To: design team
Subject: kick-off, benchtop rotary evaporator with heating bath

Chemistry teaching and quality laboratories need a benchtop rotary evaporator that strips solvent from a turning, tilted flask under vacuum. Students will use it, so mistakes and power cuts must end harmlessly. We plan 3,000 a year.

Glassware and services are fixed:
- 1 L flasks, 131 mm across, with NS 29/32 sockets
- 1 L receivers with S35 ball joints
- GL14 hose necks and a GL18 feed neck
- coolant at up to 1 bar
- a C13 lead from one 230 V, 10 A outlet

Targets:
- It works inside a fume cupboard 1,100 wide, 600 deep and 1,000 mm high, with everything moved to its extremes.
- One person can place it: under 20 kg with glass and empty bath.
- The flask turns at up to 250 rpm, at vacuum down to 10 mbar.
- Working tilt covers 25 to 45 degrees above level, in steps of 15 degrees or finer, and can't slip.
- Flask and hot liquid part within 10 s on command, and by themselves when power fails.
- Cooling surface: at least 1,200 cm².
- The bath runs on water or oil up to 180 °C, and heats its fill of water from 20 to 60 °C within 15 minutes.
- If the electronics fail, heating stops before the liquid passes 280 °C.
- Outside surfaces of the bath that hands brush against stay below 70 °C.
- The sample meets only glass and PTFE. All glass comes off without tools.
- Safety follows IEC 61010-1, including stability.

Works cost should stay under 1,100 euros, glass included.

We are a laboratory instrument maker with hand assembly. Flat and folded sheet parts must use the gauges in our store: 1.21, 1.9, 3.04, 4.76 and 6.35 mm.

## Design

**What moves, and how far**

The flask must dip into the bath, leave it quickly and turn at a chosen angle. At 30 degrees its centre lies 225 mm along the axis from the tilt pivot. With the pivot 329 mm above the bench, the flask's underside is at 151 mm, about 55 mm below a liquid level of 207. A lift of 155 mm brings it to 306. At 50 degrees the raised underside is at 246, still 39 mm above the liquid.

The moving parts weigh an estimated 65 N, or 82 N with loaded glass. The loads on the glass are 7 N at a half-full flask and 10 N at a full receiver.

**Lift the head, not the oil**

Lowering the bath instead would need the same 155 mm, now under the bath, so it saves no height. It would also move about 80 N of filled bath, perhaps with oil at 180 °C, on every stroke. So the bath stays down and the head rises.

The condenser lies on the drive's axis. Its glass reaches 367 mm beyond its flange. Stood upright on a raised pivot at 484 mm, that length would reach about 850 mm, before any elbow. Laid along a 30 degree axis the raised machine is about 720 mm high, and one large nut holds the condenser. The price is bench width to the left.

**A lift that fails upward**

A single-start Tr8 x 2 screw has a lead angle of about 5 degrees and locks, so a power cut would leave the flask in hot oil. I use four starts: atan(8 / 22) = 20 degrees, which can be driven backwards. A gas spring beside the screw gives 180 N at the top of the stroke. Against 82 N of weight and an estimated 50 N of friction, 48 N remain. A 140 N spring would leave only 8, which a dry screw could use up. The stepper pulls the head down and holds it by current; 180 N x 8 / 2π = 229 N mm before friction, against 450 available. At the bottom the spring pushes about 30% harder, but the head's own 65 N help the motor.

Two ground 16 mm rods guide a 155 mm tall extruded carriage. If all the weight hung at the head, 165 mm ahead of them, the bushes, 139 mm apart, would see 82 x 165 / 139 = 97 N per level. Plain plastic bushes carry that. Ball guides would run lighter, but the cost aim rules them out.

The column is screwed to the carriage and rises over a fixed folded guard. Its lower edge stops 100 mm above the deck, which spares a hand. A clamped depth stop in the guard's slot limits the dip over the whole stroke.

**An angle that can't slip**

A friction clamp alone could let the glass swing down if someone forgot to tighten it. The head therefore turns on a 40 mm steel pivot with a notched disc, one notch every 10 degrees. A spring-loaded latch engages by 4 mm and withdraws by 5. Disc and latch are laser-cut wear steel, since a 3 mm tooth carries the load. A wing screw only removes play. The motor's lead runs through the pivot's 16 mm bore.

**Turning glass under vacuum**

A motor beside the shaft would need a belt or gears. A frameless 0.5 N m motor sits directly on a hollow stainless hub, in two 30 x 42 x 7 bearings 58 mm apart. The flask's 7 N, 201 mm ahead of the front bearing, puts only 24 N on the rear one. A slit acetal sleeve, wedged by a hand nut, grips the 20 mm vapour tube.

The sample may meet only glass and PTFE, so the seal is a turned PTFE lip with a garter spring. It grips the polished tube by 0.15 mm on radius. It faces the drive, so air pressure closes it. Leakage leaves through a weep hole ahead of the bearing.

The flask sits on its ground cone. A threaded clip with a swinging catch pulls it home, and pushes it off again when turned back.

**Cooling surface in an 85 mm jacket**

A single coil of 13.5 turns at 32.5 mm radius gives about 870 cm², too little. A second coil returns inside it. Together they hold about 4.63 m of 10 mm tube: π x 10 x 4,630 = 1,455 cm². Both water necks end up at the rear.

**A bath for water and hot oil**

An immersed heater would be awkward to clean, so the heat comes from below. A drawn 316L pan, 253 mm inside, holds about 4.2 L at its mark. A 1,300 W ring heater is brazed to a copper plate under it: 4.2 x 4.19 x 40 / 1.3 = 540 s for the water. The whole machine draws 1,400 W, or 6.1 A.

One sensor reads the pan, another limits the copper to 300 °C, and a safety relay backs the controlling one. A 250 °C cut-out on the bare pan needs no electronics. Ceramic fibre, 12 mm thick, lines the aluminium jacket, and steatite sleeves keep the ties' heat off the plastic foot. The bath slides out by 160 mm on two runners and its skirt, and lifts off for emptying.

**What 3,000 a year pays for**

- Base, tilt flange and drive housing are die cast in A380 with walls from 3 mm up. Each extra millimetre on the base's deck would add about 0.33 kg, which counts against sand casting. Castings need draft, and stock in the bored seats.
- Column and carriage are 6063 extrusions, so their ribs and screw ports run full length.
- Guard, plates and electrics box are laser cut and folded in store gauges, with no press tools.
- Console, caps, coupling and condenser nuts, bath rim, foot and handles are injection moulded, with even walls and draft. The hot rim is PPS-GF40; the two nuts are PBT-GF30.
- Glass is borosilicate 3.3, blown, wound or worked on the lathe, with ground joints.

**Bought parts and building order**

Bought: stepper with screw and nut, gas spring, rods, bushes, drive motor, bearings, garter springs, heater, sensors, cut-out, relays, 24 V supply, display, encoders and connectors.

Lift motor, guard, rods, gas spring, carriage and yoke go onto the base first, then console and bottom plate. The column arrives with flange, drive and latch fitted, and is screwed on from behind. Electrics box and bath are built aside. Glass goes on last: vapour tube, seal, condenser, receiver, flask.

**Verdicts**

- Fume cupboard: met. Worst width is about 915 mm (10 degree tilt, bath out), height about 890 mm (70 degrees, raised), depth about 520 mm with the bath cable's loop, against 1,100, 1,000 and 600.
- Glassware: met as drawn, with 131 mm bulbs, NS 29/32, S35, GL14 and GL18.
- Mass: met, 17.8 kg of 20.
- Speed: 280 rpm rated; to be tested, as seal and bearings take an estimated 0.14 to 0.34 N m.
- 10 mbar: to be tested.
- Tilt: met, 20 to 50 degrees with the 1 L flask in 10 degree steps. Even all 82 N at 225 mm would put only 82 x 225 / 36 = 513 N on the latch's tooth. That bends it at about 790 N/mm²; the steel yields near 1,200.
- Lift on command: met by calculation, 155 / 25 = 6.2 s of 10.
- Rise without power: to be tested with full glass and a dry screw. By calculation 48 N remain at the top.
- Cooling surface: met, 1,455 cm² for 1,200.
- Coolant at 1 bar: the coil's tube sees only 0.1 x 7.6 / 2.4 = 0.3 N/mm²; its fused joints are to be tested.
- 180 °C: designed for 210 °C; to be tested.
- Heat-up: 9 minutes before losses; to be tested.
- Stop before 280 °C: to be tested.
- Below 70 °C outside: missed. The jacket is estimated at 55 to 60 °C, to be tested, but the rim touches the pan and is probably too hot. Before release it needs a shield with an air gap, tested at 180 °C, to keep hands off it. The gap has to be worked out, as only about 7 mm are free beside the column, and so does the way the bath then pours.
- Glass and PTFE only: open, as the brief doesn't say whether the seal's carbon-filled PTFE counts. At the vacuum port a gasket with a cut bore would show the vapour a thin edge of silicone, so the PTFE of the GL14 rings also wraps the bore.
- Glass off without tools: met; both nuts, flask clip and fork clamp are worked by hand.
- One 10 A outlet: met, 6.1 A.
- IEC 61010-1 and stability: to be tested.
- Cost: not costed, so 1,100 euros isn't shown; parts, glass and assembly must be priced before release. Plain bushes, extrusions and folded sheet without press tools serve it.

At 40 degrees the full downward stroke would drive the flask 2 mm into the pan, and at 50 degrees 30 mm, so the depth stop must be set. Forgetting it could break glass in hot oil, so the need that mistakes end harmlessly is missed. Before release the machine itself must limit the stroke by the tilt angle. How it learns the angle has to be worked out: by a stop that follows the notched disc, or by a sensor, for which the drive's 8-pin plug has no core left. Neither the shield nor this limit is in the model yet: it has a bath rim without a shield, and only the hand-set depth stop to limit the stroke.

A trade-off I accept: at 20 degrees the flask dips only about 20 mm. Still open: the condenser neck drains away from the seal at 30 degrees, but by a fall of only 1 degree; at steeper angles some condensate stands there. To drain at 50 degrees too, the neck must be redrawn with about 20 degrees more fall before release.

design.py (build123d, millimetres) builds the pieces and their assembly, and ends with product, the parts list, where each made piece names the folder of its shop programs. Its other words: bodies: what moves as one, the first standing still; joins: how the copies of a body hold; joints: a tree, each at 0 in the pose drawn; after: joints that move first; holds_by: the pair that keeps a setting, or hand, or load; lifts_off: kept on by its weight, or free to be pulled out; stops: copies that meet at the end of a range; couples: gears, screws, belts and cables; followers: pushed along until they touch; springs: their two ends; cables: drawn only; order: each copy with the way it comes from, and how far; show: about six seconds of the product at work; comes_out: pulls right out; pushed: stays until it is moved on; in_place: wound, tied or threaded where it sits; limbs: a latch, tab or flap that bends as part of its piece; yearly: how many are made in a year; spec: the ratings, loads, sizes and flows of such a product; turn: leaves its place by turning; aside: pushed off its place meanwhile; fills: oil, gas, sand, potting or vacuum in a vessel, not drawn. Part 1 of 3:

FILE: design.py
"""Benchtop rotary evaporator with motor lift, diagonal condenser and heating bath."""

from math import acos, atan2, cos, degrees, hypot, radians, sin, sqrt, tan

from build123d import *


CUT, KEEP = Mode.SUBTRACT, Mode.INTERSECT
THIN, SHEET, PLATE, HEAVY, THICK = 1.21, 1.9, 3.04, 4.76, 6.35  # stock gauges
M3_CLEAR, M4_CLEAR, M5_CLEAR, M6_CLEAR, PILOT, PILOT_DEPTH = 3.4, 4.5, 5.5, 6.6, 2.3, 10
SINK_D, SINK_H = 8.96, 2.48  # ISO 10642 M4 head
EDGE_BREAK, ROOT_R = 0.4, 0.7  # on cut edges that a hand meets; at the roots of moulded ribs


def polar(r, angle):
    return r * cos(radians(angle)), r * sin(radians(angle))


def corners(x, y):
    return [(-x, -y), (x, -y), (x, y), (-x, y)]


def mirrored(half):
    """A whole outline from its right half."""
    return half + [(-p[0], *p[1:]) for p in reversed(half)]


# Base
FOOT_H, DECK, CAST_WALL = 10, 43, 3
BASE_LOW, DECK_UNDER = FOOT_H + THIN, DECK - CAST_WALL
BASE_PLAN = [(-69, -152, 6), (280, -152, 105, -178, 6), (280, 130, 50), (83, 130, 12), (83, 274, 10), (-83, 274, 10), (-83, 100, 20), (-69, 70, 20)]
FEET = [(-58, -108), (260, -108), (245, 100), (-72, 114), (-72, 252), (72, 252)]
RIBS_X, RIBS_Y, RIB = (-33, 33, 120, 200), (-70, 0, 70, 140, 190), [(1.2, -22), (1.8, -0.3, 1), (4, 0.3)]
GROOVE_X, GROOVE_Y, GROOVE_W, GROOVE_MOUTH, GROOVE_H, BATH_TRAVEL = (75, 275), 70, 5, 11, 4, 160  # the bath slides in two flared grooves
CONSOLE_SCREWS, GUARD_SCREWS, BOX_SCREWS = [(-52, -137), (52, -137)], [(-55, 126), (55, 126)], [(-33, 245), (33, 245)]
WIRE_HOLES, WIRE_HOLE = [(0, -100), (20, 124), (0, 236)], 14

# Lift
LIFT_DOWN, LIFT_UP, LIFT_Y, LEAD, STARTS = 65, 90, 165, 8, 4  # the screw runs in PTFE grease and doesn't lock: without power the gas spring lifts the flask out of the bath
ROD_D, ROD_X, ROD_FOOT, SOCKET_TOP = 16, 48, 46, 83
RODS = [(-ROD_X, LIFT_Y), (ROD_X, LIFT_Y)]
MOTOR_FACE, MOTOR_SCREWS, NUT_SCREWS, MOTOR_SEAT, NUT_SEAT = 73, corners(15.5, 15.5), [(-8, 0), (8, 0)], 22.1, 10.3  # NEMA 17, Tr8 nut
BUSH_D, BUSH_RIM, CARRIAGE_H = 18, 1, 155
CARRIAGE_Z = SOCKET_TOP + BUSH_RIM + LIFT_DOWN
ARM_Z = CARRIAGE_Z + CARRIAGE_H
YOKE_Z = ARM_Z + BUSH_RIM + LIFT_UP
LEG_X, STRUT_Y, LOOP_Y, STRUT_TUBE, STRUT_ROD = 26, 125, 143, 190, 175
CARRIAGE_SCREWS, ARM_SCREWS = [(x, z + 111) for x, z in corners(LEG_X, 32)], [(-LEG_X, 0), (LEG_X, 0)]  # with the lift up, all four stand above the electrics box
GUARD_Y, GUARD_W, GUARD_H, GUARD_DEEP = 113, 149, 258, 82
CLIP_X, CLIP_Z, CLIP_EYE, CLIP_STUD = (26, 62), 250, 3.2, 10  # the drive cable arches between two clips, then hangs in a loop of R33

# Column
COLUMN_X, COLUMN_FRONT, COLUMN_BACK, COLUMN_LOW, COLUMN_TOP, COLUMN_WALL = 83, 100, 200, 208, 493, 3  # it stops 100 above the deck, which spares a hand
RAIL_X, RAIL_Y, COLUMN_IN = 91, 128, COLUMN_X - COLUMN_WALL
COLUMN_PLAN = [(-70, COLUMN_FRONT, 4), (70, COLUMN_FRONT, 4), (COLUMN_X, 112, 4), (COLUMN_X, RAIL_Y - 8, 0.5), (RAIL_X, RAIL_Y - 8, 4), (RAIL_X, RAIL_Y + 8, 4),
               (COLUMN_X, RAIL_Y + 8, 0.5), (COLUMN_X, COLUMN_BACK, 8), (-COLUMN_X, COLUMN_BACK, 8), (-COLUMN_X, 112, 4)]
CAP_T, CAP_SCREWS = 3, [(x, y + (COLUMN_FRONT + COLUMN_BACK) / 2) for x, y in corners(62, 44)]
TUBE_HOLE, POST_HOLE, WING_HOLE = 63, 16.5, 7
HATCH_D, HATCH_UP, HATCH_SCREWS = 100, 14, [polar(55, a) for a in (90, 210, 330)]  # behind latch, disc and drive plug
STOP_Y, STOP_Z, STOP_SLOT, STOP_PIN, DOG_W, STOP_T, STOP_GRIP = 140, 160, 4.5, (0, 12), 16, 15, (-26, 20)

# Tilt
PIVOT_Z, TILT, TILT_RANGE, TILT_STEP = 394, 30, (-20, 40), 10
FLANGE_T, TUBE_L, TUBE_BORE, PIVOT_D, PIVOT_RIM = 5, 36, 44, 40, 2
FLANGE_SCREWS, POSTS, PIVOT_SCREWS = corners(18, 46), [(-37, 38), (37, 38)], [polar(14, a) for a in (90, 200, 340)]
PIVOT_FLOAT = 0.6  # three powder coats and the casting's scatter come out of it
PIVOT_L = PIVOT_RIM + FLANGE_T + TUBE_L + PIVOT_FLOAT
LATCH_Y, LATCH_TRAVEL, NOTCH_R, TOOTH = COLUMN_FRONT + TUBE_L + 0.1, 5, 34, 3
LATCH_EDGE, TONGUE, TANG, SLIDER_PIN, SLIDER_Z = 58, 88, (12, 58), (22, 3), COLUMN_TOP + CAP_T + 0.3
PIVOT_OUT = [(19.48, 0), (19.98, 0.5), (19.98, PIVOT_L - 0.5), (19.48, PIVOT_L)]
PIVOT_BORE = 16

# Drive: along its axis, from the pivot toward the flask
DRIVE_D, DRIVE_FRONT, DRIVE_FLAT, DRIVE_DRAFT, DRIVE_WALLS = 124, 48, 28.5, 1.3, (CAST_WALL, 6, 6.5)  # drum, left and right wall
DRIVE_BACK = COLUMN_FRONT - FLANGE_T - PIVOT_RIM - THICK
DRIVE_SCREWS, BARREL_SCREWS = corners(47, 29), [polar(41.5, a) for a in (0, 120, 240)]
BARREL_D, BARREL_RIM, BARREL_SEAT, BEARING_D, BEARING_W, BEARING_LIP, BEARINGS = 66, 90, -26.5, 42, 7, 38, (-38, 20)
STATOR_S, SEAL_S, SEAL_T, WEEP_S, WEEP_D = -18, -44, 1.6, -40.6, 3
COUPLING_S = (31.5, 47.5, 64.5)  # grip and thread of the coupling nut; it has 2.5 to take up before the housing
NECK_THREAD, HUB_THREAD, CLIP_THREAD = (76, 2), (30, 1.5), (36, 2)
BARREL_NECK = [(36.5, -51), (38, -49.5), (38, -43 - EDGE_BREAK), (38 - EDGE_BREAK, -43), (33, -43), (33, -DRIVE_FLAT)]
BARREL_FLANGE = [(BARREL_RIM / 2 - EDGE_BREAK, -DRIVE_FLAT), (BARREL_RIM / 2, EDGE_BREAK - DRIVE_FLAT), (BARREL_RIM / 2, BARREL_SEAT - EDGE_BREAK), (BARREL_RIM / 2 - EDGE_BREAK, BARREL_SEAT)]
BARREL_SPIGOT = [(32.98, BARREL_SEAT), (32.98, -5.5), (32.48, -5)]
BARREL_SEAL_BORE = [(27, -51), (25.3, -49.3), (25.3, SEAL_S), (BEARING_LIP / 2, SEAL_S)]  # the mouth leads the glass in, and keeps clear of the flange ring
BARREL_MOTOR_BORE = [(BEARING_LIP / 2, -38.2), (BEARING_D / 2, -38.2), (BEARING_D / 2, -30), (22, -29), (22, -24), (28.8, -24), (28.8, STATOR_S), (30.03, STATOR_S), (30.03, -5.5), (30.53, -5)]
JOURNAL = 15.005  # 30 k5
HUB_OUT = [(14.5, -39), (JOURNAL, -38.5), (JOURNAL, -31), (16.48, -31), (16.48, -6), (19, -6), (19, 17), (16.5, 17), (16.5, 20), (JOURNAL, 20), (JOURNAL, 27.5), (13.9, 27.5), (13.9, 30), (15, 30), (15, 41), (14, 42)]
HUB_IN = [(10.1, -39), (10.1, 32.4), (12.5, 42)]
RACE = [(18.9, 0), (18.9, 2), (19.45, 2), (19.45, 5), (18.9, 5), (18.9, BEARING_W)]
LOCK_S, LOCK_TRAVEL, LOCK_HOLES, GUIDE_D = 10, 3, 4, 10
GUIDE_OUT, GUIDE_IN = [(4.5, 26), (4.98, 26.5), (4.98, 51), (5.03, 52), (5.03, 58)], [(2.05, 26), (2.05, 42), (4.1, 42), (4.1, 58)]
LOCK_PIN = [(1.6, 19.5), (2, 19.9), (2, 25.3), (1.6, 25.3), (1.6, 26), (2, 26), (2, 45), (2.7, 45), (2.7, 55), (4, 55), (4, 62.4), (3.4, 63)]
LIP_R, LIP_SPRING = 10.6, (11.6, 1, -42)  # a garter spring (radius, half thickness, place) keeps the lip on the tube as it wears
SEAL_OUT = [(21.1, SEAL_S - SEAL_T), (21.5, -45.2), (25, -45.2), (25, SEAL_S), (LIP_R, SEAL_S), (LIP_R, -41), (LIP_R + 0.5, -41), (LIP_R + 0.5, -40.7), (LIP_R, -40.2)]  # a narrow bead meets the glass flange
SEAL_IN = [(20.9, SEAL_S - SEAL_T), (20.5, -45.2), (10.2, -45.2), (9.85, -41), (9.85, -40.2)]  # only the lip's tip grips, by 0.15; it faces the drive, so the air presses it on
CATCH_PIVOT, CLIP_FLAT, PIN_DEPTH, NOSE_S, RIM_S = (-15, 64.5), 21.5, 6.5, 81, 91
CATCH_ARMS, CATCH_FACE = (CLIP_FLAT + 0.3, CLIP_FLAT + 4.3), RIM_S - 0.7
MOUTH_R, FINGER_T, FINGER_TIP, FINGER_ROOT = 17.6, 1.6, (5.1, 15.6), (23, 18.2)  # two spring fingers in the catch's mouth

# Glass
CONE_S, CONE_L, CONE_D, BULB_R, GLASS_WALL = 83, 32, 29.2, 65.5, 2  # NS 29/32, taper 1:10
CONE = [(CONE_D / 2, CONE_S), (CONE_D / 2 - CONE_L / 20, CONE_S + CONE_L)]
SHANK = [(10, -72), (10, 43.5)]  # ground for the hub, and polished for the lip
TUBE_OUT = [(9.2, -75), *SHANK, (9.6, 44.5), (9.6, 45.5), (10, 46.5), (10, 70, 4), (CONE_D / 2, 79, 3), *CONE]
TUBE_IN = [(7.5, -75), (7.5, 71, 4), (12, 80, 3), (10.5, CONE_S + CONE_L)]
FLASK_S, RECEIVER_Z, BALL_R, CUP_R = 225, -114, 17.46, 20.5  # ball joint S35/20
FLASK_OUT = [(19.5, CONE_S, 1.5), (19.5, RIM_S, 1), (16.6, RIM_S), (15.8, 118, 6), (polar(BULB_R, -28)[0], FLASK_S + polar(BULB_R, -28)[1]), (0, FLASK_S + BULB_R, BULB_R, FLASK_S)]
BULB_IN = BULB_R - GLASS_WALL
SOCKET_CONE = [(r - 0.015, s) for r, s in CONE]
FLASK_IN = [*SOCKET_CONE, (13.3, 118, 6), (polar(BULB_IN, -28)[0], FLASK_S + polar(BULB_IN, -28)[1]), (0, FLASK_S + BULB_IN, BULB_IN, FLASK_S)]
RECEIVER_OUT = [(22, 0, 1), (22, -3.5, 1), polar(CUP_R, -13), (*polar(CUP_R, -50), *polar(CUP_R, -30)), (13, -49, 10),
                (polar(BULB_R, 70)[0], RECEIVER_Z + polar(BULB_R, 70)[1]), (0, RECEIVER_Z - BULB_R, BULB_R, RECEIVER_Z)]
RECEIVER_IN = [(BALL_R, 0), (*polar(BALL_R, -53), *polar(BALL_R, -30)), (10.8, -50.3, 12),
               (polar(BULB_IN, 70)[0], RECEIVER_Z + polar(BULB_IN, 70)[1]), (0, RECEIVER_Z - BULB_IN, BULB_IN, RECEIVER_Z)]
JACKET_D, DOME_SEAM, INLET_END, GL14, GL18, GL_LONG = 85, -325, -412, (14, 2.5), (18, 3), 13
FLANGE_S = SEAL_S - SEAL_T + 0.18  # the glass flange flattens the seal's bead
CONDENSER_OUT = [(25, FLANGE_S), (25, -51), (20.5, -51, 1.5), (20.5, -76, 8), (JACKET_D / 2, -110, 20), (JACKET_D / 2, DOME_SEAM)]
CONDENSER_IN = [(11.3, FLANGE_S), (18, -60, 10), (18, -76.5, 10), (JACKET_D / 2 - GLASS_WALL, -110.6, 18), (JACKET_D / 2 - GLASS_WALL, DOME_SEAM)]
DOME_OUT = [(JACKET_D / 2, DOME_SEAM), (JACKET_D / 2, -374, 28), (7.5, -380, 3), (7.5, INLET_END + GL_LONG + 2), (9, INLET_END + GL_LONG), (9, INLET_END)]
DOME_IN = [(JACKET_D / 2 - GLASS_WALL, DOME_SEAM), (JACKET_D / 2 - GLASS_WALL, -372.3, 26), (5.5, -378.3, 5), (5.5, INLET_END)]
FUNNEL = [(18, -12.5, 12.5, 12.5), (24, -12.5, 15.5, 12.7), (34, -12.7, 24.5, 13.7), (46, -14.5, 37, 16), (58, -21, 50, 19), (76, -38, 54, 22)]  # height, left, right, half depth
DRAIN_OUT, DRAIN_IN = [polar(BALL_R, -50), (*polar(BALL_R, 44), BALL_R, 0), (12.5, 18)], [(10, polar(BALL_R, -50)[1]), (10.2, 18)]
GUTTER_OUT, GUTTER_IN, GUTTER_FALL = [(11.3, 8), (11.3, 55)], [(9, -6), (9, 55)], 1  # the neck's floor falls from the seal to the drain
FLANGE_RING, NUT_THROAT = (24, 3.5, -54.5), (25.5, -57.95)  # the nut's cone wedges this garter spring behind the glass flange
VENT_D, VENT_Z = 1.5, -1.2  # one turn lifts the vent cap's hole over the glass rim
BALL_AT, DRAIN_LEAN, PORT_BORE, GASKET = (-127, 0, 364), 5, 7.6, 1.7
COIL_S, COIL_D, COIL_WALL, COIL_R, COIL_INNER, COIL_PITCH, COIL_LEGS, COIL_AIM = -127, 10, 1.2, 32.5, 20.5, 14.7, (14.5, 31), 15  # the legs reach the wall, and are sealed through it from outside
COIL_UP, COIL_BACK, COIL_DROP, RETURN_R = 13.5 * 360, 14 * 360, 2.5, 15  # the return from the outer to the inner coil
DIMPLE_R, DIMPLE_TURNS = 6, [11 * 360 + a for a in (195, 315, 435)]  # three dimples in the jacket carry the coil's far end
RETURN_BEND = degrees(acos((COIL_INNER - RETURN_R) / (COIL_R - RETURN_R)))
COIL_PATH = [COIL_LEGS[0], (COIL_UP, COIL_R, COIL_PITCH), (RETURN_BEND, RETURN_R, COIL_PITCH), polar(COIL_R - RETURN_R, RETURN_BEND)[1],
             (COIL_BACK - RETURN_BEND, COIL_INNER, ((COIL_UP + RETURN_BEND) * COIL_PITCH + 360 * COIL_DROP) / (RETURN_BEND - COIL_BACK)), COIL_LEGS[1]]

# Fork clamp, about the middle of the ball
FORK_PIVOT, FORK_STUD, FORK_TAIL, FORK_LOW, FORK_HIGH, FORK_ANGLE, EAR_W = -44, -67, -74, 12, 8, 6, 14
FORK_NUT = [(4, 0), (8, 0), (8.5, 0.5), (8.5, 3.5), (8, 4), (4, 4), (4, 14.5), (3.5, 15)]
FORK_NUT_Z = FORK_HIGH / cos(radians(FORK_ANGLE)) - (FORK_STUD + FORK_NUT[-1][0]) * tan(radians(FORK_ANGLE)) - FORK_NUT[-1][1]
FORK_WIRE, FORK_SPRING, FORK_SPRING_LEAN = 1.5, [11.3, (7 * 360 + 110, 3.75, 1.7), 14.7], 35
FORK_TOE_R, FORK_TOE = 3, 6  # the legs' ends turn in across the middle of the tails, so that the spring can't cock
FORK_LEG_Y = FORK_SPRING[1][0] / 360 * FORK_SPRING[1][2] / 2

# Coil springs: wire, outside, active coils, free length, fitted length
LATCH_SPRING, LOCK_SPRING = (0.8, 8, 9, 30, COLUMN_IN - LATCH_EDGE), (0.6, 7.2, 5, 18, 13)

# Bath
BATH_X, BATH_R, PAN_R, PAN_T, PAN_TOP, PAN_LOW, PAN_RIM = 187, 143, 126.5, 0.91, 246, 120, 141
FILL_AIM, FILL_MARK = 105, (202, 207)
PAN_EDGE = [(PAN_RIM - EDGE_BREAK, PAN_TOP), (PAN_RIM, PAN_TOP - EDGE_BREAK)]
JACKET_Z, BATH_FLOOR, SKIRT_X, WELL_Z, FOOT_WALL = (62, 221), DECK + 2, 95, 55.7, 3.5
RUNNER_X, RUNNER_L = GROOVE_X[0] - BATH_X, GROOVE_X[1] - GROOVE_X[0] - BATH_TRAVEL  # it stands on two runners and its skirt
TIES, HEATER_R, WELD_FLANGE, EARTH_SEAT = [polar(55, a) for a in (0, 120, 240)], 80, 0.8, 4
SPREADER_D, SPREADER_HOLE = 190, 70  # copper plate; its own sensor throttles the heater at 300 C
CUTOUT_AT, SENSOR_AT, PLATE_SENSOR_AT, EARTH_AT = (0, -18), (-12, 0), (-46, 8), (5, 18)  # cut-out and bath sensor lie on the bare pan inside the copper
GLAND_Z, GLAND_AIM, BOND_AIM, HEATER_H, HEATER_PINS, PIN_L = 85, 60, 75, 7, [polar(HEATER_R, a) for a in (3, 327)], 28
LAGGING, LAGGING_TOP, LAGGING_HOLES = 12, 215, [(64, [(0, 0)]), (12, TIES), (14, HEATER_PINS)]
LAGGING_R, LAGGING_Z = BATH_R - THIN - LAGGING, PAN_LOW - SHEET - HEATER_H - LAGGING
DRAINS, RESET_SEAT, RESET_GAP, RESET_PUSH, BUTTON = [(-125, 0), (0, -125), (0, 125), (120, 0)], 66, 1.5, 1, (3.5, 10, 16)
RESET_TOP = PAN_LOW - BUTTON[2] - RESET_GAP
RESET_ROD = [(2.6, BATH_FLOOR + 1), (3, BATH_FLOOR + 1.4), (3, RESET_SEAT), (4, RESET_SEAT), (4, RESET_TOP)]
PAN_STUDS = [(CUTOUT_AT[0] - 12, CUTOUT_AT[1]), (CUTOUT_AT[0] + 12, CUTOUT_AT[1]), SENSOR_AT, PLATE_SENSOR_AT]
HANDLE_AIMS, HANDLE_SCREWS, HANDLE_ROUND, SEAM_AIM = (250, 70), (211, 231), 1, 115
HANDLE_FACE = [(-66, 252, 5), (-66, 221, 5), (-28, 205, 30), (-2, 200, 2), (11, 163, 4), (42, 163, 4), (21, 252, 9)]
HANDLE_SIDE = [(100, 150), (149, 150), (149, 202, 2), (167, 204, 4), (164, 215, 20), (153, 237, 10), (153, 265), (100, 265)]
HANDLE_SEAT = [(0, 100), (BATH_R, 100), (BATH_R, 239.5), (147, 241), (147, 300), (0, 300)]

# Panel: across, up and out of its face
PANEL_W, PANEL_H, PANEL_T, PANEL_LEAN, PANEL_AT, BROW, WALL = 140, 182, 28, 10, (0, -150, 111), 5, 2.5
KNOBS, KEYS, KEY_D, KEY_TRAVEL, KEY_PLAY, RING_D = [(-34.5, 44), (34.5, 44)], [(x, y + 44) for x, y in corners(58, 30)], 14, 0.25, 0.4, 43
DISPLAY_AT, WINDOW, FILM, KEY_RISE = (0, 135.5), (90, 60), 0.3, 0.5
BOARD_TOP, BOARD_T, BOARD_SCREWS = -12, 1.6, [(x, y + 44) for x, y in corners(43, 30)]
FASCIA_SEAT, FASCIA_SCREWS, PANEL_SCREWS, PANEL_WIRE = -15, [(-59, 29), (59, 29), (-59, 170), (59, 170)], [(-20, 70), (20, 70), (-32, 20), (32, 20)], (0, 30)
KNOB, KNOB_BORE, KNOB_SCREW, KNOB_PUSH = [(17.2, 1), (17.5, 1.3), (17.5, 13), (16.5, 14)], 9.5, 6, 0.5
SNAP_D, SNAP_T, SNAP_Z, SNAP_CUT = 8.4, 0.08, 1, 4.7  # the encoder's four-legged snap dome, as high as the knob's push
DETENTS, WHEEL_R, WHEEL_NOTCH, WHEEL_Z = 20, 4.6, 0.35, (2.7, 5.6)  # the notched wheel on its shaft
LEAF_L, LEAF_T, LEAF_Y, LEAF_PIP, LEAF_Z = 5.3, 0.2, 4.75, 0.5, (WHEEL_Z[0], WHEEL_Z[1] - KNOB_PUSH)  # two leaves press their pips into the notches

# Electrics box, seen from behind
BOX_Y, BOX_W, BOX_H, BOX_DEEP = 207, 156, 260, 60
SUPPLY_AT, RELAY_AT, SAFETY_AT, POWER_AT, BOND_AT, STANDOFF = (18, 172), (48, 95), (-54, 190), (-26, 82), (30, 30), 8
SUPPLY_SCREWS, RELAY_SCREWS, POWER_SCREWS, POWER_SIZE = [(-29, 0), (26, 0)], [(0, -23.8), (0, 23.8)], corners(40, 39), (90, 88)
INLET_AT, INLET_CUT, SOCKET_AT, SOCKET_D, COVER_SCREWS = (36, 28), (47.5, 27.5), (21, 28), 22, [(75, 52), (240, 52)]


def facing(at, way):
    """A frame whose z points a level way and whose y is up."""
    return Plane(at, x_dir=Vector(0, 0, 1).cross(Vector(way)), z_dir=way).location


FLIP = Rot(180, 0, 0)
FRONT = facing((0, COLUMN_FRONT, PIVOT_Z), (0, -1, 0))
DRIVE = facing((0, 0, PIVOT_Z), (0, -1, 0)) * Rot(0, 0, -TILT)
HEAD = Pos(0, 0, PIVOT_Z) * Rot(0, 90 + TILT, 0)
LOCK = HEAD * Pos(0, 0, LOCK_S) * Rot(0, 90, 0)
BALL = Pos(BALL_AT) * Rot(0, DRAIN_LEAN, 0)
DRAIN = HEAD.inverse() * BALL
BATH = Pos(BATH_X, 0, 0)
PANEL = Pos(PANEL_AT) * Rot(90 - PANEL_LEAN, 0, 0)
BOX = facing((0, BOX_Y, DECK), (0, 1, 0))
GUARD = facing((0, GUARD_Y, DECK), (0, 1, 0))
STOP = facing((-GUARD_W / 2, STOP_Y, STOP_Z), (-1, 0, 0))
CABLE_CLIPS = [facing((x, GUARD_Y + SHEET, CLIP_Z), (0, 1, 0)) * Rot(0, 0, turn) for x, turn in zip(CLIP_X, (180, 0))]
HATCH = facing((0, COLUMN_BACK, PIVOT_Z + HATCH_UP), (0, 1, 0))
INLET = Pos(BOX_W / 2, *INLET_AT) * Rot(0, 90, 0)
SOCKET = Pos(-BOX_W / 2, *SOCKET_AT) * Rot(0, -90, 0)
COIL = Pos(0, 0, COIL_S) * Rot(0, 0, COIL_AIM) * FLIP
WATER_PORTS = [(COIL * Pos(x, -y, z) * Rot(90, 0, 0), y - leg) for x, y, z, leg in ((COIL_R, 62, 0, COIL_LEGS[0]), (-COIL_INNER, 68, -COIL_DROP, COIL_LEGS[1]))]
DIMPLES = [COIL * Pos(*polar(COIL_R + COIL_D / 2 + DIMPLE_R, a), a / 360 * COIL_PITCH) for a in DIMPLE_TURNS]
GUTTER = Pos(1.1, 0, FLANGE_S) * Rot(0, 180 - TILT - GUTTER_FALL, 0)
SPARE_PORT = Pos(-74, 0, -105) * Rot(0, -90, 0)
VACUUM_PORT = Rot(0, 0, -25) * Pos(-66, 0, -348) * Rot(0, -90, 0)


def on_bath(aim, z, r=BATH_R):
    return facing((*polar(r, aim), z), (*polar(1, aim), 0))


# Features. Each adds to, or cuts from, the part that is being built.
def outline(points):
    """A face through (x, y); (x, y, R) rounds that corner; (x, y, xm, ym) is reached by an arc through (xm, ym)."""
    edges = [Edge.make_three_point_arc(a[:2], b[2:4], b[:2]) if len(b) > 3 else Edge.make_line(a[:2], b[:2]) for a, b in zip(points, points[1:] + points[:1])]
    face = Face(Wire(edges))
    for p in points:
        if len(p) % 2:
            face = face.fillet_2d(p[-1], [face.vertices().sort_by_distance((*p[:2], 0))[0]])
    return face if face.normal_at().Z > 0 else -face


def oblong(x0, x1, y0, y1, *radius):
    return [(x0, y0, *radius), (x1, y0, *radius), (x1, y1, *radius), (x0, y1, *radius)]


def inset(points, by):
    return Face(outline(points).outer_wire().offset_2d(-by, Kind.INTERSECTION)) if by else outline(points)


def prism(points, z0, z1, draft=0, mode=Mode.ADD, plane=Plane.XY, less=0):
    """An extrusion that narrows from z0 to z1 by its draft."""
    face, way = plane.offset(z0) * inset(points, less), plane.z_dir * (z1 - z0)
    face = face if face.normal_at().dot(way) > 0 else -face
    add(Solid.extrude_taper(face, way, draft) if draft else Solid.extrude(face, way), mode=mode)


def revolved(profile, mode=Mode.ADD):
    add(Solid.revolve(Plane.XZ * outline(profile), 360, Axis.Z), mode=mode)


def turned(side, mode=Mode.ADD):
    """All that lies between a side profile (r, z) and the axis."""
    revolved([(0, side[0][1]), *side] + [(0, side[-1][1])] * (side[-1][0] > 0), mode)


def post(d, z0, z1, draft=0, mode=Mode.ADD, at=((0, 0),)):
    with Locations(*at):
        turned([(d / 2, z0), (d / 2 - abs(z1 - z0) * tan(radians(draft)), z1)], mode)


def holes(d, z0, z1, at=((0, 0),)):
    post(d, z0, z1, 0, CUT, at)


def tapped(d, depth, at):
    """Blind threads down from each place, with the tap drill's run-out."""
    core = TAP_DRILL[d] / 2
    with Locations(*at):
        turned([(d / 2, 0), (d / 2, -depth), (core, -depth), (core, -depth - TAP_RUNOUT), (0, -depth - TAP_RUNOUT - 0.6 * core)], CUT)


TAP_DRILL, TAP_RUNOUT = {3: 2.5, 4: 3.3, 5: 4.2}, 2.5


def countersunk(top, depth, at):
    with Locations(*at):
        turned([(SINK_D / 2, top), (M4_CLEAR / 2, top - (SINK_D - M4_CLEAR) / 2), (M4_CLEAR / 2, top - depth)], CUT)


def creases(part, hollow=False):
    """The sharp edges of a part: its ridges, or its hollow corners."""
    normals = {}
    for face in part.faces():
        for edge in face.edges():
            normals.setdefault(edge, []).append(face.normal_at(edge @ 0.5))
    return ShapeList(e for e, n in normals.items() if n[0].get_angle(n[-1]) > 5 and part.is_inside(e @ 0.5 + (n[0] - n[-1]).normalized() / 20) == hollow)


def fluted(d, z0, z1, count, depth, share=0.6):
    """A grip with round flutes over that share of its rim, narrowing toward z1."""
    rims = []
    for r, z in ((d / 2, z0), (d / 2 - abs(z1 - z0) * tan(radians(1.5)), z1)):
        step, points = 360 / count, []
        for k in range(count):
            points += [(*polar(r, (k + share / 2) * step), *polar(r - depth, k * step)), (*polar(r, (k + 1 - share / 2) * step), *polar(r, (k + 0.5) * step))]
        rims.append(Pos(0, 0, z) * Rot(0, 0, step / 2) * outline(points).outer_wire())
    add(Solid.make_loft(rims, ruled=True))


def fold(aim, outside, span, height, t):
    """A flange bent up at radius t from a sheet on z = 0: its outer face lies at outside, toward aim."""
    with Locations(Rot(0, 0, aim)):
        x = outside - 2 * t
        bend = [(x, 0), (outside, 2 * t, x + polar(2 * t, 45)[0], 2 * t - polar(2 * t, 45)[1]), (outside, height), (outside - t, height),
                (outside - t, 2 * t), (x, t, x + polar(t, 45)[0], 2 * t - polar(t, 45)[1])]
        prism(bend, -span[0], -span[1], plane=Plane.XZ)


def wound(path, d, wall=0):
    """Wire or tube from the origin along +y: a number is a straight, (angle, radius, pitch) winds to the left."""
    section, at, skin = Plane.XZ * Face(Wire.make_circle(d / 2), [Wire.make_circle(d / 2 - wall)] * bool(wall)), Location(), []
    for step in path:
        if isinstance(step, tuple):
            count = int(step[0] // 181) + 1
            angle, r, rise = step[0] / count, step[1], step[0] / count / 360 * step[2]
            helix = Edge.make_helix(abs(step[2]), abs(rise), r, lefthand=rise < 0)
            run = Solid.sweep(section, Pos(-r, 0, 0) * Rot(180 * (rise < 0), 0, 0) * helix, is_frenet=True)
            move = Pos(-r, 0, rise) * Rot(0, 0, angle) * Pos(r, 0, 0)
        else:
            count, run, move = 1, Solid.extrude(section, (0, step, 0)), Pos(0, step, 0)
        for _ in range(count):
            skin.append(at * run)
            at *= move
    add(skin[0].fuse(*skin[1:], glue=True, tol=1e-3), clean=False)


# Stand
def make_base(cast=False):
    with BuildPart() as room:
        prism(BASE_PLAN, BASE_LOW, DECK_UNDER, 2, less=CAST_WALL)
        for at in [Pos(x, 0, DECK_UNDER) for x in RIBS_X] + [Pos(0, y, DECK_UNDER) * Rot(0, 0, 90) for y in RIBS_Y]:
            with Locations(at):
                prism(mirrored(RIB), -300, 300, mode=CUT, plane=Plane.XZ)
        for y in (-GROOVE_Y, GROOVE_Y):
            prism(oblong(GROOVE_X[0] - 4, 290, y - 7, y + 7), DECK_UNDER, DECK_UNDER - GROOVE_H, 30, CUT)
        post(10, DECK_UNDER, BASE_LOW, 1.5, CUT, FEET)
        post(9, DECK_UNDER, DECK - 16, 1.5, CUT, CONSOLE_SCREWS + GUARD_SCREWS + BOX_SCREWS)
        post(11, DECK_UNDER, DECK - 16, 1.5, CUT, [(0, STRUT_Y)])
        prism(oblong(-26, 26, LIFT_Y - 28, LIFT_Y + 28, 5), BASE_LOW, MOTOR_FACE, 2)
    with BuildPart() as base:
        prism(BASE_PLAN, BASE_LOW, DECK, 1.5)
        fillet(base.edges().group_by(Axis.Z)[-1], 1.5)
        prism(oblong(-28, 28, LIFT_Y - 30, LIFT_Y + 30, 7), DECK, MOTOR_FACE + CAST_WALL, 2)
        post(26, DECK, SOCKET_TOP, 1.5, at=RODS)
        add(room.part, mode=CUT)
        for y in (-GROOVE_Y, GROOVE_Y):
            rims = [Pos(0, y, DECK - down) * outline(oblong(GROOVE_X[0] + down / 19, GROOVE_X[1] - down / 19, -w / 2, w / 2)) for down, w in ((0, GROOVE_MOUTH), (GROOVE_H, GROOVE_W))]
            loft(rims, mode=CUT)
        post(WIRE_HOLE, DECK, DECK_UNDER, 3, CUT, WIRE_HOLES)
        post(MOTOR_SEAT - 0.6, MOTOR_FACE + CAST_WALL, MOTOR_FACE, 3, CUT, [(0, LIFT_Y)])
        post(ROD_D - 1, SOCKET_TOP, ROD_FOOT + 0.5, 1.5, CUT, RODS)
        if not cast:
            holes(ROD_D, SOCKET_TOP, ROD_FOOT, RODS)
            holes(M6_CLEAR, ROD_FOOT, DECK_UNDER, RODS)
            holes(MOTOR_SEAT, MOTOR_FACE, MOTOR_FACE + CAST_WALL, [(0, LIFT_Y)])
            tapped(5, 10, [Pos(0, STRUT_Y, DECK)])
            holes(M3_CLEAR, MOTOR_FACE, MOTOR_FACE + CAST_WALL, [(x, y + LIFT_Y) for x, y in MOTOR_SCREWS])
            tapped(4, 10, [Pos(*p, DECK) for p in CONSOLE_SCREWS + GUARD_SCREWS + BOX_SCREWS])
            tapped(4, 10, [Pos(*p, BASE_LOW) * FLIP for p in FEET])
    return base.part


def make_bottom_plate():
    with BuildPart() as plate:
        prism(BASE_PLAN, 0, THIN, less=1.5)
        holes(5, 0, THIN, FEET)
    return plate.part


def make_guard():
    with BuildPart() as guard:
        prism(oblong(2 * SHEET - GUARD_W / 2, GUARD_W / 2 - 2 * SHEET, 0, GUARD_H), 0, SHEET)
        for aim, span in ((0, (0, GUARD_H)), (180, (-GUARD_H, 0))):
            fold(aim, GUARD_W / 2, span, GUARD_DEEP, SHEET)
        for x, y in GUARD_SCREWS:
            prism(oblong(x - 12, x + 12, 0, 3 * SHEET), 0, SHEET, mode=CUT)
            prism(oblong(x - 10, x + 10, 2 * SHEET, 3 * SHEET), 0, SHEET)
            fold(270, 0, (x - 10, x + 10), 21, SHEET)
            holes(5, 0, SHEET, [Pos(x, 0, y - GUARD_Y) * Rot(-90, 0, 0)])
        holes(4, 0, -SHEET, [GUARD.inverse() * at * Pos(CLIP_STUD, 0) for at in CABLE_CLIPS])
        with BuildSketch(Plane(GUARD.inverse() * STOP)), Locations((0, (LIFT_UP - LIFT_DOWN + STOP_PIN[1]) / 2)):
            SlotOverall(LIFT_UP + LIFT_DOWN + STOP_PIN[1] + 4, STOP_SLOT, rotation=90)
        extrude(amount=-SHEET, mode=CUT)
    return guard.part


def make_carriage(sawn=False):
    back = COLUMN_BACK - COLUMN_WALL - LIFT_Y
    with BuildPart() as carriage:
        prism(oblong(-ROD_X, ROD_X, -3, 3), 0, CARRIAGE_H)
        prism(oblong(-12.5, 12.5, -10, 10, 5), 0, CARRIAGE_H)
        prism([(-61, -3), (-61, STOP_Y - LIFT_Y - 4, 1), (-57, STOP_Y - LIFT_Y - 4, 1), (-57, -3)], 0, CARRIAGE_H)  # lands on the depth stop
        post(12, 0, CARRIAGE_H, at=ARM_SCREWS)
        for side in (-1, 1):
            with Locations((side * LEG_X, 0)):
                prism(mirrored([(3, 0), (3, back - 12, 2), (8, back - 8, 2), (8, back, 1)]), 0, CARRIAGE_H)
            post(27, 0, CARRIAGE_H, at=[(side * ROD_X, 0)])
            holes(BUSH_D - sawn, 0, CARRIAGE_H, [(side * ROD_X, 0)])
        holes(9.3, 0, CARRIAGE_H)
        if not sawn:
            turned([(NUT_SEAT / 2, 0), (NUT_SEAT / 2, 12), (0, 12 + 0.3 * NUT_SEAT)], CUT)
            tapped(5, 13, [Pos(*p, CARRIAGE_H) for p in ARM_SCREWS])
            tapped(3, 8, [Pos(*p) * FLIP for p in NUT_SCREWS])
            tapped(4, 8.5, [facing((x, back, z), (0, 1, 0)) for x, z in CARRIAGE_SCREWS])
    return carriage.part


def make_spring_arm():
    with BuildPart() as arm:
        prism(mirrored([(10, STRUT_Y - LIFT_Y - 8, 6), (12, -30, 10), (LEG_X + 7.5, -8, 4), (LEG_X + 7.5, 13.5, 4)]), 0, HEAVY)
        for d, places in ((M5_CLEAR, ARM_SCREWS), (12, [(0, 0)]), (8.4, [(0, LOOP_Y - LIFT_Y)]), (6, [(0, STRUT_Y - LIFT_Y)])):
            holes(d, 0, HEAVY, places)
    return arm.part


def make_yoke():
    with BuildPart() as yoke:
        prism(mirrored([(ROD_X - 12, 16, 4), (ROD_X - 12, -12, 4), (ROD_X + 12, -12, 6), (ROD_X + 12, 16, 4), (ROD_X + 2, 28, 4)]), 0, PLATE)  # it passes behind the spring arm
        holes(M6_CLEAR, 0, PLATE, [(-ROD_X, 0), (ROD_X, 0)])
    return yoke.part


def make_column(sawn=False):
    with BuildPart() as column:
        prism(COLUMN_PLAN, COLUMN_LOW, COLUMN_TOP)
        prism(COLUMN_PLAN, COLUMN_LOW, COLUMN_TOP, mode=CUT, less=COLUMN_WALL)
        prism(mirrored([(50, COLUMN_FRONT + 2), (46, COLUMN_FRONT + 6, 1)]), COLUMN_LOW, COLUMN_TOP)  # carries the tilt flange
        post(8, COLUMN_LOW, COLUMN_TOP, at=CAP_SCREWS)
        if not sawn:
            chamfer(column.faces().filter_by(Plane.XY).edges(), EDGE_BREAK)
            with Locations(FRONT):
                holes(TUBE_HOLE, 0, -6)
                holes(POST_HOLE, 0, -6, POSTS)
                holes(4, 0, -6, FLANGE_SCREWS)
            holes(5, 0, -COLUMN_WALL, [facing((x, COLUMN_BACK, CARRIAGE_Z + z), (0, 1, 0)) for x, z in CARRIAGE_SCREWS])
            holes(WING_HOLE, 0, -COLUMN_WALL, [facing((RAIL_X, RAIL_Y, PIVOT_Z), (1, 0, 0))])
            with Locations(HATCH):
                turned([(HATCH_D / 2 + EDGE_BREAK, 0), (HATCH_D / 2, -EDGE_BREAK), (HATCH_D / 2, -COLUMN_WALL)], CUT)
                holes(3, 0, -COLUMN_WALL, HATCH_SCREWS)
            tapped(4, 11, [Pos(*p, COLUMN_TOP) for p in CAP_SCREWS])
    return column.part


def make_hatch():
    with BuildPart() as hatch:
        post(HATCH_D + 22, 0, THIN)
        holes(3.8, 0, THIN, HATCH_SCREWS)
    return hatch.part


def make_column_cap():
    with BuildPart() as cap:
        prism(COLUMN_PLAN, 0, CAP_T)
        prism(oblong(-COLUMN_IN + 0.3, COLUMN_IN - 0.3, 115, 152, 3), 0, -4, 2)  # locating rib
        prism(oblong(-COLUMN_IN + 2, COLUMN_IN - 2, 116.7, 150.3, 1.5), -4, 0, 2, CUT)
        prism(oblong(TANG[0] - 1, TANG[1] + LATCH_TRAVEL + 1, LATCH_Y - 1, LATCH_Y + PLATE + 1, 0.5), CAP_T, 0, 2, CUT)
        countersunk(CAP_T, CAP_T, CAP_SCREWS)
    return cap.part


def make_stop_plate():
    with BuildPart() as plate:
        prism(oblong(-DOG_W / 2, DOG_W / 2, *STOP_GRIP), 0, STOP_T)
        fillet(plate.edges().filter_by(Axis.Y), 1)
        holes(M4_CLEAR, 0, STOP_T, [(0, 0), STOP_PIN])
    return plate.part


def make_stop_dog():
    ledge = STOP_Z - CARRIAGE_Z + PLATE
    with BuildPart() as dog:
        prism(oblong(-DOG_W / 2, DOG_W / 2, 2 * PLATE - ledge, STOP_PIN[1] + 8), 0, PLATE)
        fold(270, ledge, (-DOG_W / 2, DOG_W / 2), 17, PLATE)
        holes(4, 0, PLATE, [(0, 0), STOP_PIN])
    return dog.part


# Tilt
def make_tilt_flange(cast=False):
    with BuildPart() as flange:
        post(DRIVE_D - 1, 0, FLANGE_T, 3)
        prism([(-29.5, 0), (-29.5, -74, 2), (29.5, -74, 0, -80, 2), (29.5, 0)], 0, FLANGE_T, 10)
        post(53, 0, -TUBE_L, 1)
        prism(oblong(20, 29.5, -5, 5, 2), 0, -TUBE_L, 1)  # takes the wing screw
        post(14.4, 0, -TUBE_L, 3.5, at=POSTS)
        fillet([e for w in flange.faces().filter_by(Plane.XY).sort_by(Axis.Z)[-2].inner_wires() for e in w.edges()], 0.8)
        post(7.5, FLANGE_T, -20, 3.5, CUT, POSTS)
        post(3, -TUBE_L, -25, 1.5, CUT, POSTS)
        post(TUBE_BORE - 0.8, -TUBE_L, FLANGE_T, 1, CUT)
        if not cast:
            holes(TUBE_BORE, FLANGE_T, -TUBE_L)
            countersunk(FLANGE_T, FLANGE_T, FLANGE_SCREWS)
            tapped(4, 9, [Pos(*p, -TUBE_L) * FLIP for p in POSTS])
            holes(5, 20, 30, [Pos(0, 0, COLUMN_FRONT - RAIL_Y) * Rot(0, 90, 0)])
    return flange.part


def make_pivot():
    with BuildPart() as pivot:
        turned(PIVOT_OUT)
        holes(PIVOT_BORE, 0, PIVOT_L)
        tapped(5, 11, [Pos(*p, PIVOT_L) for p in PIVOT_SCREWS] + [Pos(*p) * FLIP for p in PIVOT_SCREWS])
    return pivot.part


def make_swivel_plate():
    with BuildPart() as plate:
        post(DRIVE_D, 0, THICK)
        holes(PIVOT_BORE, 0, THICK)
        holes(M5_CLEAR, 0, THICK, [Rot(0, 0, TILT) * Pos(*p) for p in PIVOT_SCREWS])
        countersunk(0, THICK, [Pos(*p) * FLIP for p in DRIVE_SCREWS])
    return plate.part


def make_index_disc():
    low, high = TILT_RANGE
    with BuildPart() as disc:
        post(54, 0, PLATE)
        for r, a, b in ((NOTCH_R + 4, low, high), (NOTCH_R + 8, low - 12, low), (NOTCH_R + 8, high, high + 12)):  # sector and its two end lugs
            prism([(0, 0), polar(r, a), (*polar(r, b), *polar(r, (a + b) / 2))], 0, PLATE)
        with Locations(*[Rot(0, 0, a) for a in range(low, high + 1, TILT_STEP)]):
            prism(oblong(NOTCH_R, 50, -TOOTH / 2 - 0.2, TOOTH / 2 + 0.2), 0, PLATE, mode=CUT)
        holes(PIVOT_BORE, 0, PLATE)
        holes(M5_CLEAR, 0, PLATE, PIVOT_SCREWS)
    return disc.part


def make_latch():
    (span, bar), top, tip, half = POSTS[1], SLIDER_Z - PIVOT_Z + 7, COLUMN_IN - LATCH_TRAVEL, TOOTH / 2
    with BuildPart() as latch:
        prism([(-span - 13, bar - 7, 3), (-28, bar - 7, 3), (-14, 43, 5), (11, 43, 5), (31, 31, 5), (43, 11, 5), (43, half, 1), (NOTCH_R, half, 0.6), (NOTCH_R, -half, 0.6), (43, -half, 1),
               (43, -7, 2), (LATCH_EDGE, -7, 3), (LATCH_EDGE, TONGUE - 2.5), (tip, TONGUE - 2.5, 1), (tip, TONGUE + 2.5, 1), (LATCH_EDGE, TONGUE + 2.5),
               (TANG[1], top, 1), (TANG[0], top, 1), (TANG[0], bar + 22, 5), (-20, bar + 22, 5), (-span - 13, bar + 7, 3)], 0, PLATE)
        with BuildSketch(), Locations(*[(x - LATCH_TRAVEL / 2, y) for x, y in POSTS]):
            SlotCenterToCenter(LATCH_TRAVEL + 1, 5.8)
        extrude(amount=PLATE, mode=CUT)
        holes(3, 0, PLATE, [(SLIDER_PIN[0], SLIDER_Z - PIVOT_Z + SLIDER_PIN[1])])
    return latch.part


def make_slider(moulded=False):
    with BuildPart() as core:
        prism([(32.5, 0), (49, 0), (48, 9), (38, 18), (33, 18)], -2, 2, plane=Plane.XZ)
        prism(oblong(0, 70, -1.6, 1.6), 0, 22, 0.9, KEEP)
    with BuildPart() as slider:
        prism([(5, 0), (65, 0), (64.6, 9.5, 2), (50, 11, 15), (39, 21, 5), (30, 21, 3), (29.6, 9.5, 1.5), (5.4, 9.5, 2)], -5, 5, plane=Plane.XZ)
        prism(oblong(0, 70, -4, 4), 0, 22, 1, KEEP)
        prism(oblong(7.5, 62.5, -1.75, 1.75), 0, 7.2, 0.8, CUT)  # takes the latch's tang
        add(core.part, mode=CUT)
        if not moulded:
            holes(3, -5, 0, [Pos(SLIDER_PIN[0], 0, SLIDER_PIN[1]) * Rot(90, 0, 0)])
    return slider.part


def make_spring(wire, outside, coils, free, fitted):
    with BuildPart() as spring:
        post(outside, 0, fitted)
        holes(outside - 2 * wire, 0, fitted)
    return spring.part

# Drive
def drive_body(wall=0, left=0, right=0):
    """A drum with two flats; x lies along the drive's axis and z toward the user."""
    lean = DRIVE_FRONT * tan(radians(1))
    side = lambda t: [(DRIVE_FLAT - t - lean, DRIVE_FRONT), (DRIVE_FLAT - t + lean, -DRIVE_FRONT - wall + t / 2, 3), (70, -68 - wall), (70, -DRIVE_BACK)]
    with BuildPart() as body:
        post(DRIVE_D - 2 * wall, -DRIVE_BACK, DRIVE_FRONT - wall, DRIVE_DRAFT)
        prism(side(right) + [(-p[0], *p[1:]) for p in reversed(side(left))], -70, 70, mode=KEEP, plane=Plane.XZ)
        fillet(body.edges().group_by(Axis.Z)[-1], 1.5)
    return body.part


def make_drive_housing(cast=False):
    with BuildPart() as room:
        add(drive_body(*DRIVE_WALLS))
        with Locations(*[Pos(x, y) * Rot(0, 0, degrees(atan2(y, x))) for x, y in DRIVE_SCREWS]):
            prism(oblong(-5, 12, -5, 5, 4), -50, -DRIVE_BACK, 1.5, CUT)
        prism(oblong(LOCK_S - 9, LOCK_S + 9, -65, -52, 2), DRIVE_FRONT, -9, 1, CUT)  # pad and rib for the lock guide
        prism(oblong(LOCK_S - 9, 25, -40, -35, 1.5), DRIVE_FRONT, -9, 1, CUT)
    with BuildPart() as housing:
        add(drive_body())
        add(room.part, mode=CUT)
        with Locations(Pos(0, DRIVE_D / 2, -DRIVE_BACK) * Rot(DRIVE_DRAFT, 0, 0)):
            prism(mirrored([(0.3, -0.6), (0.9, 0.6)]), -1, DRIVE_BACK + DRIVE_FRONT + 1, mode=CUT)  # seam along the top
        with Locations(DRIVE.inverse() * HEAD):
            post(BARREL_D - 0.5, -30, -20, 3, CUT)
            post(BEARING_LIP - 0.5, 30, 20, 3, CUT)
            if not cast:
                holes(BARREL_RIM + 0.4, -30, BARREL_SEAT)
                holes(BARREL_D, -30, -20)
                holes(BEARING_D, 20, BEARINGS[1] + BEARING_W)
                holes(BEARING_LIP, 20, 30)
                holes(3, -30, -20, BARREL_SCREWS)
        if not cast:
            holes(GUIDE_D, 30, 62, [DRIVE.inverse() * LOCK])
            tapped(4, 8, [Pos(*p, -DRIVE_BACK) * FLIP for p in DRIVE_SCREWS])
    return housing.part


def make_hollow(outside, inside):
    """A round piece between two side profiles."""
    with BuildPart() as piece:
        turned(outside)
        turned(inside, CUT)
    return piece.part


def make_motor_barrel():
    with BuildPart() as barrel:
        turned(BARREL_NECK + BARREL_FLANGE + BARREL_SPIGOT)
        turned(BARREL_SEAL_BORE + BARREL_MOTOR_BORE, CUT)
        holes(M3_CLEAR, -DRIVE_FLAT, BARREL_SEAT, BARREL_SCREWS)
        holes(WEEP_D, 0, BARREL_D / 2, [Pos(0, 0, WEEP_S) * Rot(0, 90, 0)])  # what passes the seal drips out ahead of the bearing
    return barrel.part


def make_hub():
    with BuildPart() as hub:
        turned(HUB_OUT)
        turned(HUB_IN, CUT)
        with PolarLocations(19, LOCK_HOLES), Locations(Pos(0, 0, LOCK_S) * Rot(0, 90, 0)):
            turned([(M4_CLEAR / 2, 0), (M4_CLEAR / 2, -4), (0, -4 - 0.3 * M4_CLEAR)], CUT)
    return hub.part


def make_lock_guide():
    return make_hollow(GUIDE_OUT, GUIDE_IN)


def make_lock_pin():
    with BuildPart() as pin:
        turned(LOCK_PIN)
    return pin.part


def make_vacuum_seal():
    return make_hollow(SEAL_OUT, SEAL_IN)


def make_clamping_sleeve():
    with BuildPart() as sleeve:
        revolved([(10.1, 36), (11.04, 36), (13.04, 44), (13.04, 46), (11.04, 50), (10.05, 50), *TUBE_OUT[5:1:-1]])  # wedged between hub and nut
        prism(oblong(-15, 0, -1, 1), 36, 50, 1, CUT)
    return sleeve.part


def make_coupling_nut():
    back, step, end = COUPLING_S
    with BuildPart() as nut:
        fluted(55.5, back, step, 12, 1.6)
        post(CLIP_THREAD[0], step, end)
        revolved([(18, back), (23.8, back), (23.3, 44.5, 1), (18.3, 44.5, 1)], CUT)
        turned([(HUB_THREAD[0] / 2, back), (HUB_THREAD[0] / 2, 46), (13, 46), (11, 50), (14.8, 50), (15.2, end)], CUT)
    return nut.part


def make_flask_clip():
    x, s = CATCH_PIVOT
    with BuildPart() as pocket:
        revolved([(20.3, 51), (23, 51), (22.6, 67), (20.6, 67)])
        for side in (-1, 1):
            prism(oblong(-22, 1, side * (CLIP_FLAT - 2), side * 30), 68, 50, 1, CUT)
            prism(oblong(x - 3.3, x + 3.3, side * 5, side * 30), 68, s - 3.3, 1, CUT)
    with BuildPart() as clip:
        fluted(53, 51, 70, 10, 1.6, 0.5)
        post(38.5, 70, NOSE_S, 1)  # the nose pushes the flask off
        add(pocket.part, mode=CUT)
        turned([(CLIP_THREAD[0] / 2, 51), (CLIP_THREAD[0] / 2, 67.5), (16, 68.5), (15.7, NOSE_S)], CUT)
        for side in (-1, 1):
            prism(oblong(-35, -2, 54.5, 75), side * 30, side * CLIP_FLAT, 2, CUT, Plane.XZ)
            holes(3.9, CLIP_FLAT - PIN_DEPTH, CLIP_FLAT, [Pos(x, 0, s) * Rot(side * 90, 0, 0)])
    return clip.part


def make_catch():
    x, s = CATCH_PIVOT
    (inner, outer), face = CATCH_ARMS, CATCH_FACE
    (tip, throat), (root, wide) = FINGER_TIP, FINGER_ROOT
    mouth = [(tip - 1, wide + 2 * FINGER_T, 2), (root, wide + 2 * FINGER_T, 0.6), (root, wide + FINGER_T, 0.6), (tip, throat + FINGER_T, 0.7), (tip, throat, 0.7), (root, wide), (28, wide + 1)]
    with BuildPart() as catch:
        for side in (-1, 1):
            prism([(x - 8, s), (x + 8, s, x, s - 8), (x + 8.6, face), (x - 8.6, face)], side * inner, side * outer, plane=Plane.XZ)
            with Locations(Pos(x, 0, 0) * Rot(side * 90, 0, 0)):
                holes(4.2, inner, outer, [(0, side * s)])
                post(9, outer, outer - 1, 5, CUT, [(0, side * s), (0, side * (s + 17))])
        prism(oblong(-40, 0, -inner - 0.35, inner + 0.35), s - 8, face, 0.55, CUT)
        prism(oblong(-27, 27, -outer, outer, 3), face, face + 4.2, 2)
        prism([*mouth[::-1], (0, MOUTH_R), (0, -MOUTH_R, -MOUTH_R, 0), *[(p[0], -p[1], *p[2:]) for p in mouth]], face + 4.2, face, 1, CUT)  # the flask's neck spreads the fingers, which close behind it
        holes(40.8, face, RIM_S)  # the flask's rim seats here, in line with the pins
    return catch.part


def make_condenser_nut():
    with BuildPart() as nut:
        fluted(85.5, -42.5, -62.5, 8, 2.4, 0.7)
        turned([(NECK_THREAD[0] / 2, -42.5), (NECK_THREAD[0] / 2, -59.5), (30, -59.5), (29.5, -55), (28.45, -55), NUT_THROAT, (25.6, -59), (27.5, -62.5)], CUT)
    return nut.part


# Glass
def make_vapour_tube():
    return make_hollow(TUBE_OUT, TUBE_IN)


def make_flask():
    return make_hollow(FLASK_OUT, FLASK_IN)


def make_receiver():
    return make_hollow(RECEIVER_OUT, RECEIVER_IN)


def port(length):
    """Outside and bore of a GL14 neck, down from its rim."""
    return [(GL14[0] / 2, 0), (GL14[0] / 2, -GL_LONG), (5.8, -GL_LONG - 2), (5.8, -length)], [(PORT_BORE / 2, 0), (PORT_BORE / 2, -length)]


CONDENSER_ARMS = [(DRAIN, DRAIN_OUT, DRAIN_IN), (SPARE_PORT, *port(45)), (GUTTER, GUTTER_OUT, GUTTER_IN)]
WATER_ARMS = [(at, *port(length)) for at, length in WATER_PORTS]
DOME_ARMS = [(VACUUM_PORT, *port(30))]


def necks(arms, mode=Mode.ADD):
    """Adds the side arms, or cuts their bores."""
    for at, side, bore in arms:
        with Locations(at):
            turned(bore if mode == CUT else side, mode)


def funnel(wall=0, mode=Mode.ADD):
    rings = [Pos((left + right) / 2, 0, z) * Wire(Edge.make_ellipse((right - left) / 2 - wall, deep - wall)) for z, left, right, deep in FUNNEL]
    add(DRAIN * Solid.make_loft(rings), mode=mode)


def make_condenser():
    with BuildPart() as room:
        turned(CONDENSER_IN)
        with Locations(*DIMPLES):
            Sphere(DIMPLE_R, mode=CUT)
    with BuildPart() as condenser:
        turned(CONDENSER_OUT)
        funnel()
        necks(CONDENSER_ARMS)
        add(room.part, mode=CUT)
        with Locations(*DIMPLES):
            Sphere(DIMPLE_R - GLASS_WALL, mode=CUT)
        funnel(DRAIN_OUT[-1][0] - DRAIN_IN[-1][0], CUT)
        necks(WATER_ARMS)
        necks(CONDENSER_ARMS + WATER_ARMS, CUT)
    return condenser.part


def make_condenser_dome():
    with BuildPart() as dome:
        turned(DOME_OUT)
        necks(DOME_ARMS)
        turned(DOME_IN, CUT)
        necks(DOME_ARMS, CUT)
    return dome.part


def make_cooling_coil():
    with BuildPart() as coil:
        wound(COIL_PATH, COIL_D, COIL_WALL)
    return coil.part


def make_blind_cap():
    with BuildPart() as cap:
        fluted(20.5, -GL_LONG, 4.5, 20, 0.4)
        holes(GL14[0], -GL_LONG, GASKET)
    return cap.part


def make_port_cap():
    with BuildPart() as cap:
        add(make_blind_cap())
        post(9, GASKET, 4.5, 2, CUT)  # passes a hose barb
    return cap.part


def make_vent_cap():
    with BuildPart() as cap:
        fluted(27, 1, 15, 12, 0.7, 0.35)
        fluted(25, 1, -12, 12, 0.6, 0.35)
        holes(GL18[0], -12, GASKET)
        with PolarLocations(0, 4):
            prism([(0.8, 0.8), (10.5, 0.8), (0.8, 10.5, *polar(10.5, 45))], 15, 4.5, 2, CUT)
        holes(VENT_D, 0, 14, [Pos(0, 0, VENT_Z) * Rot(90, 0, 0)])
    return cap.part
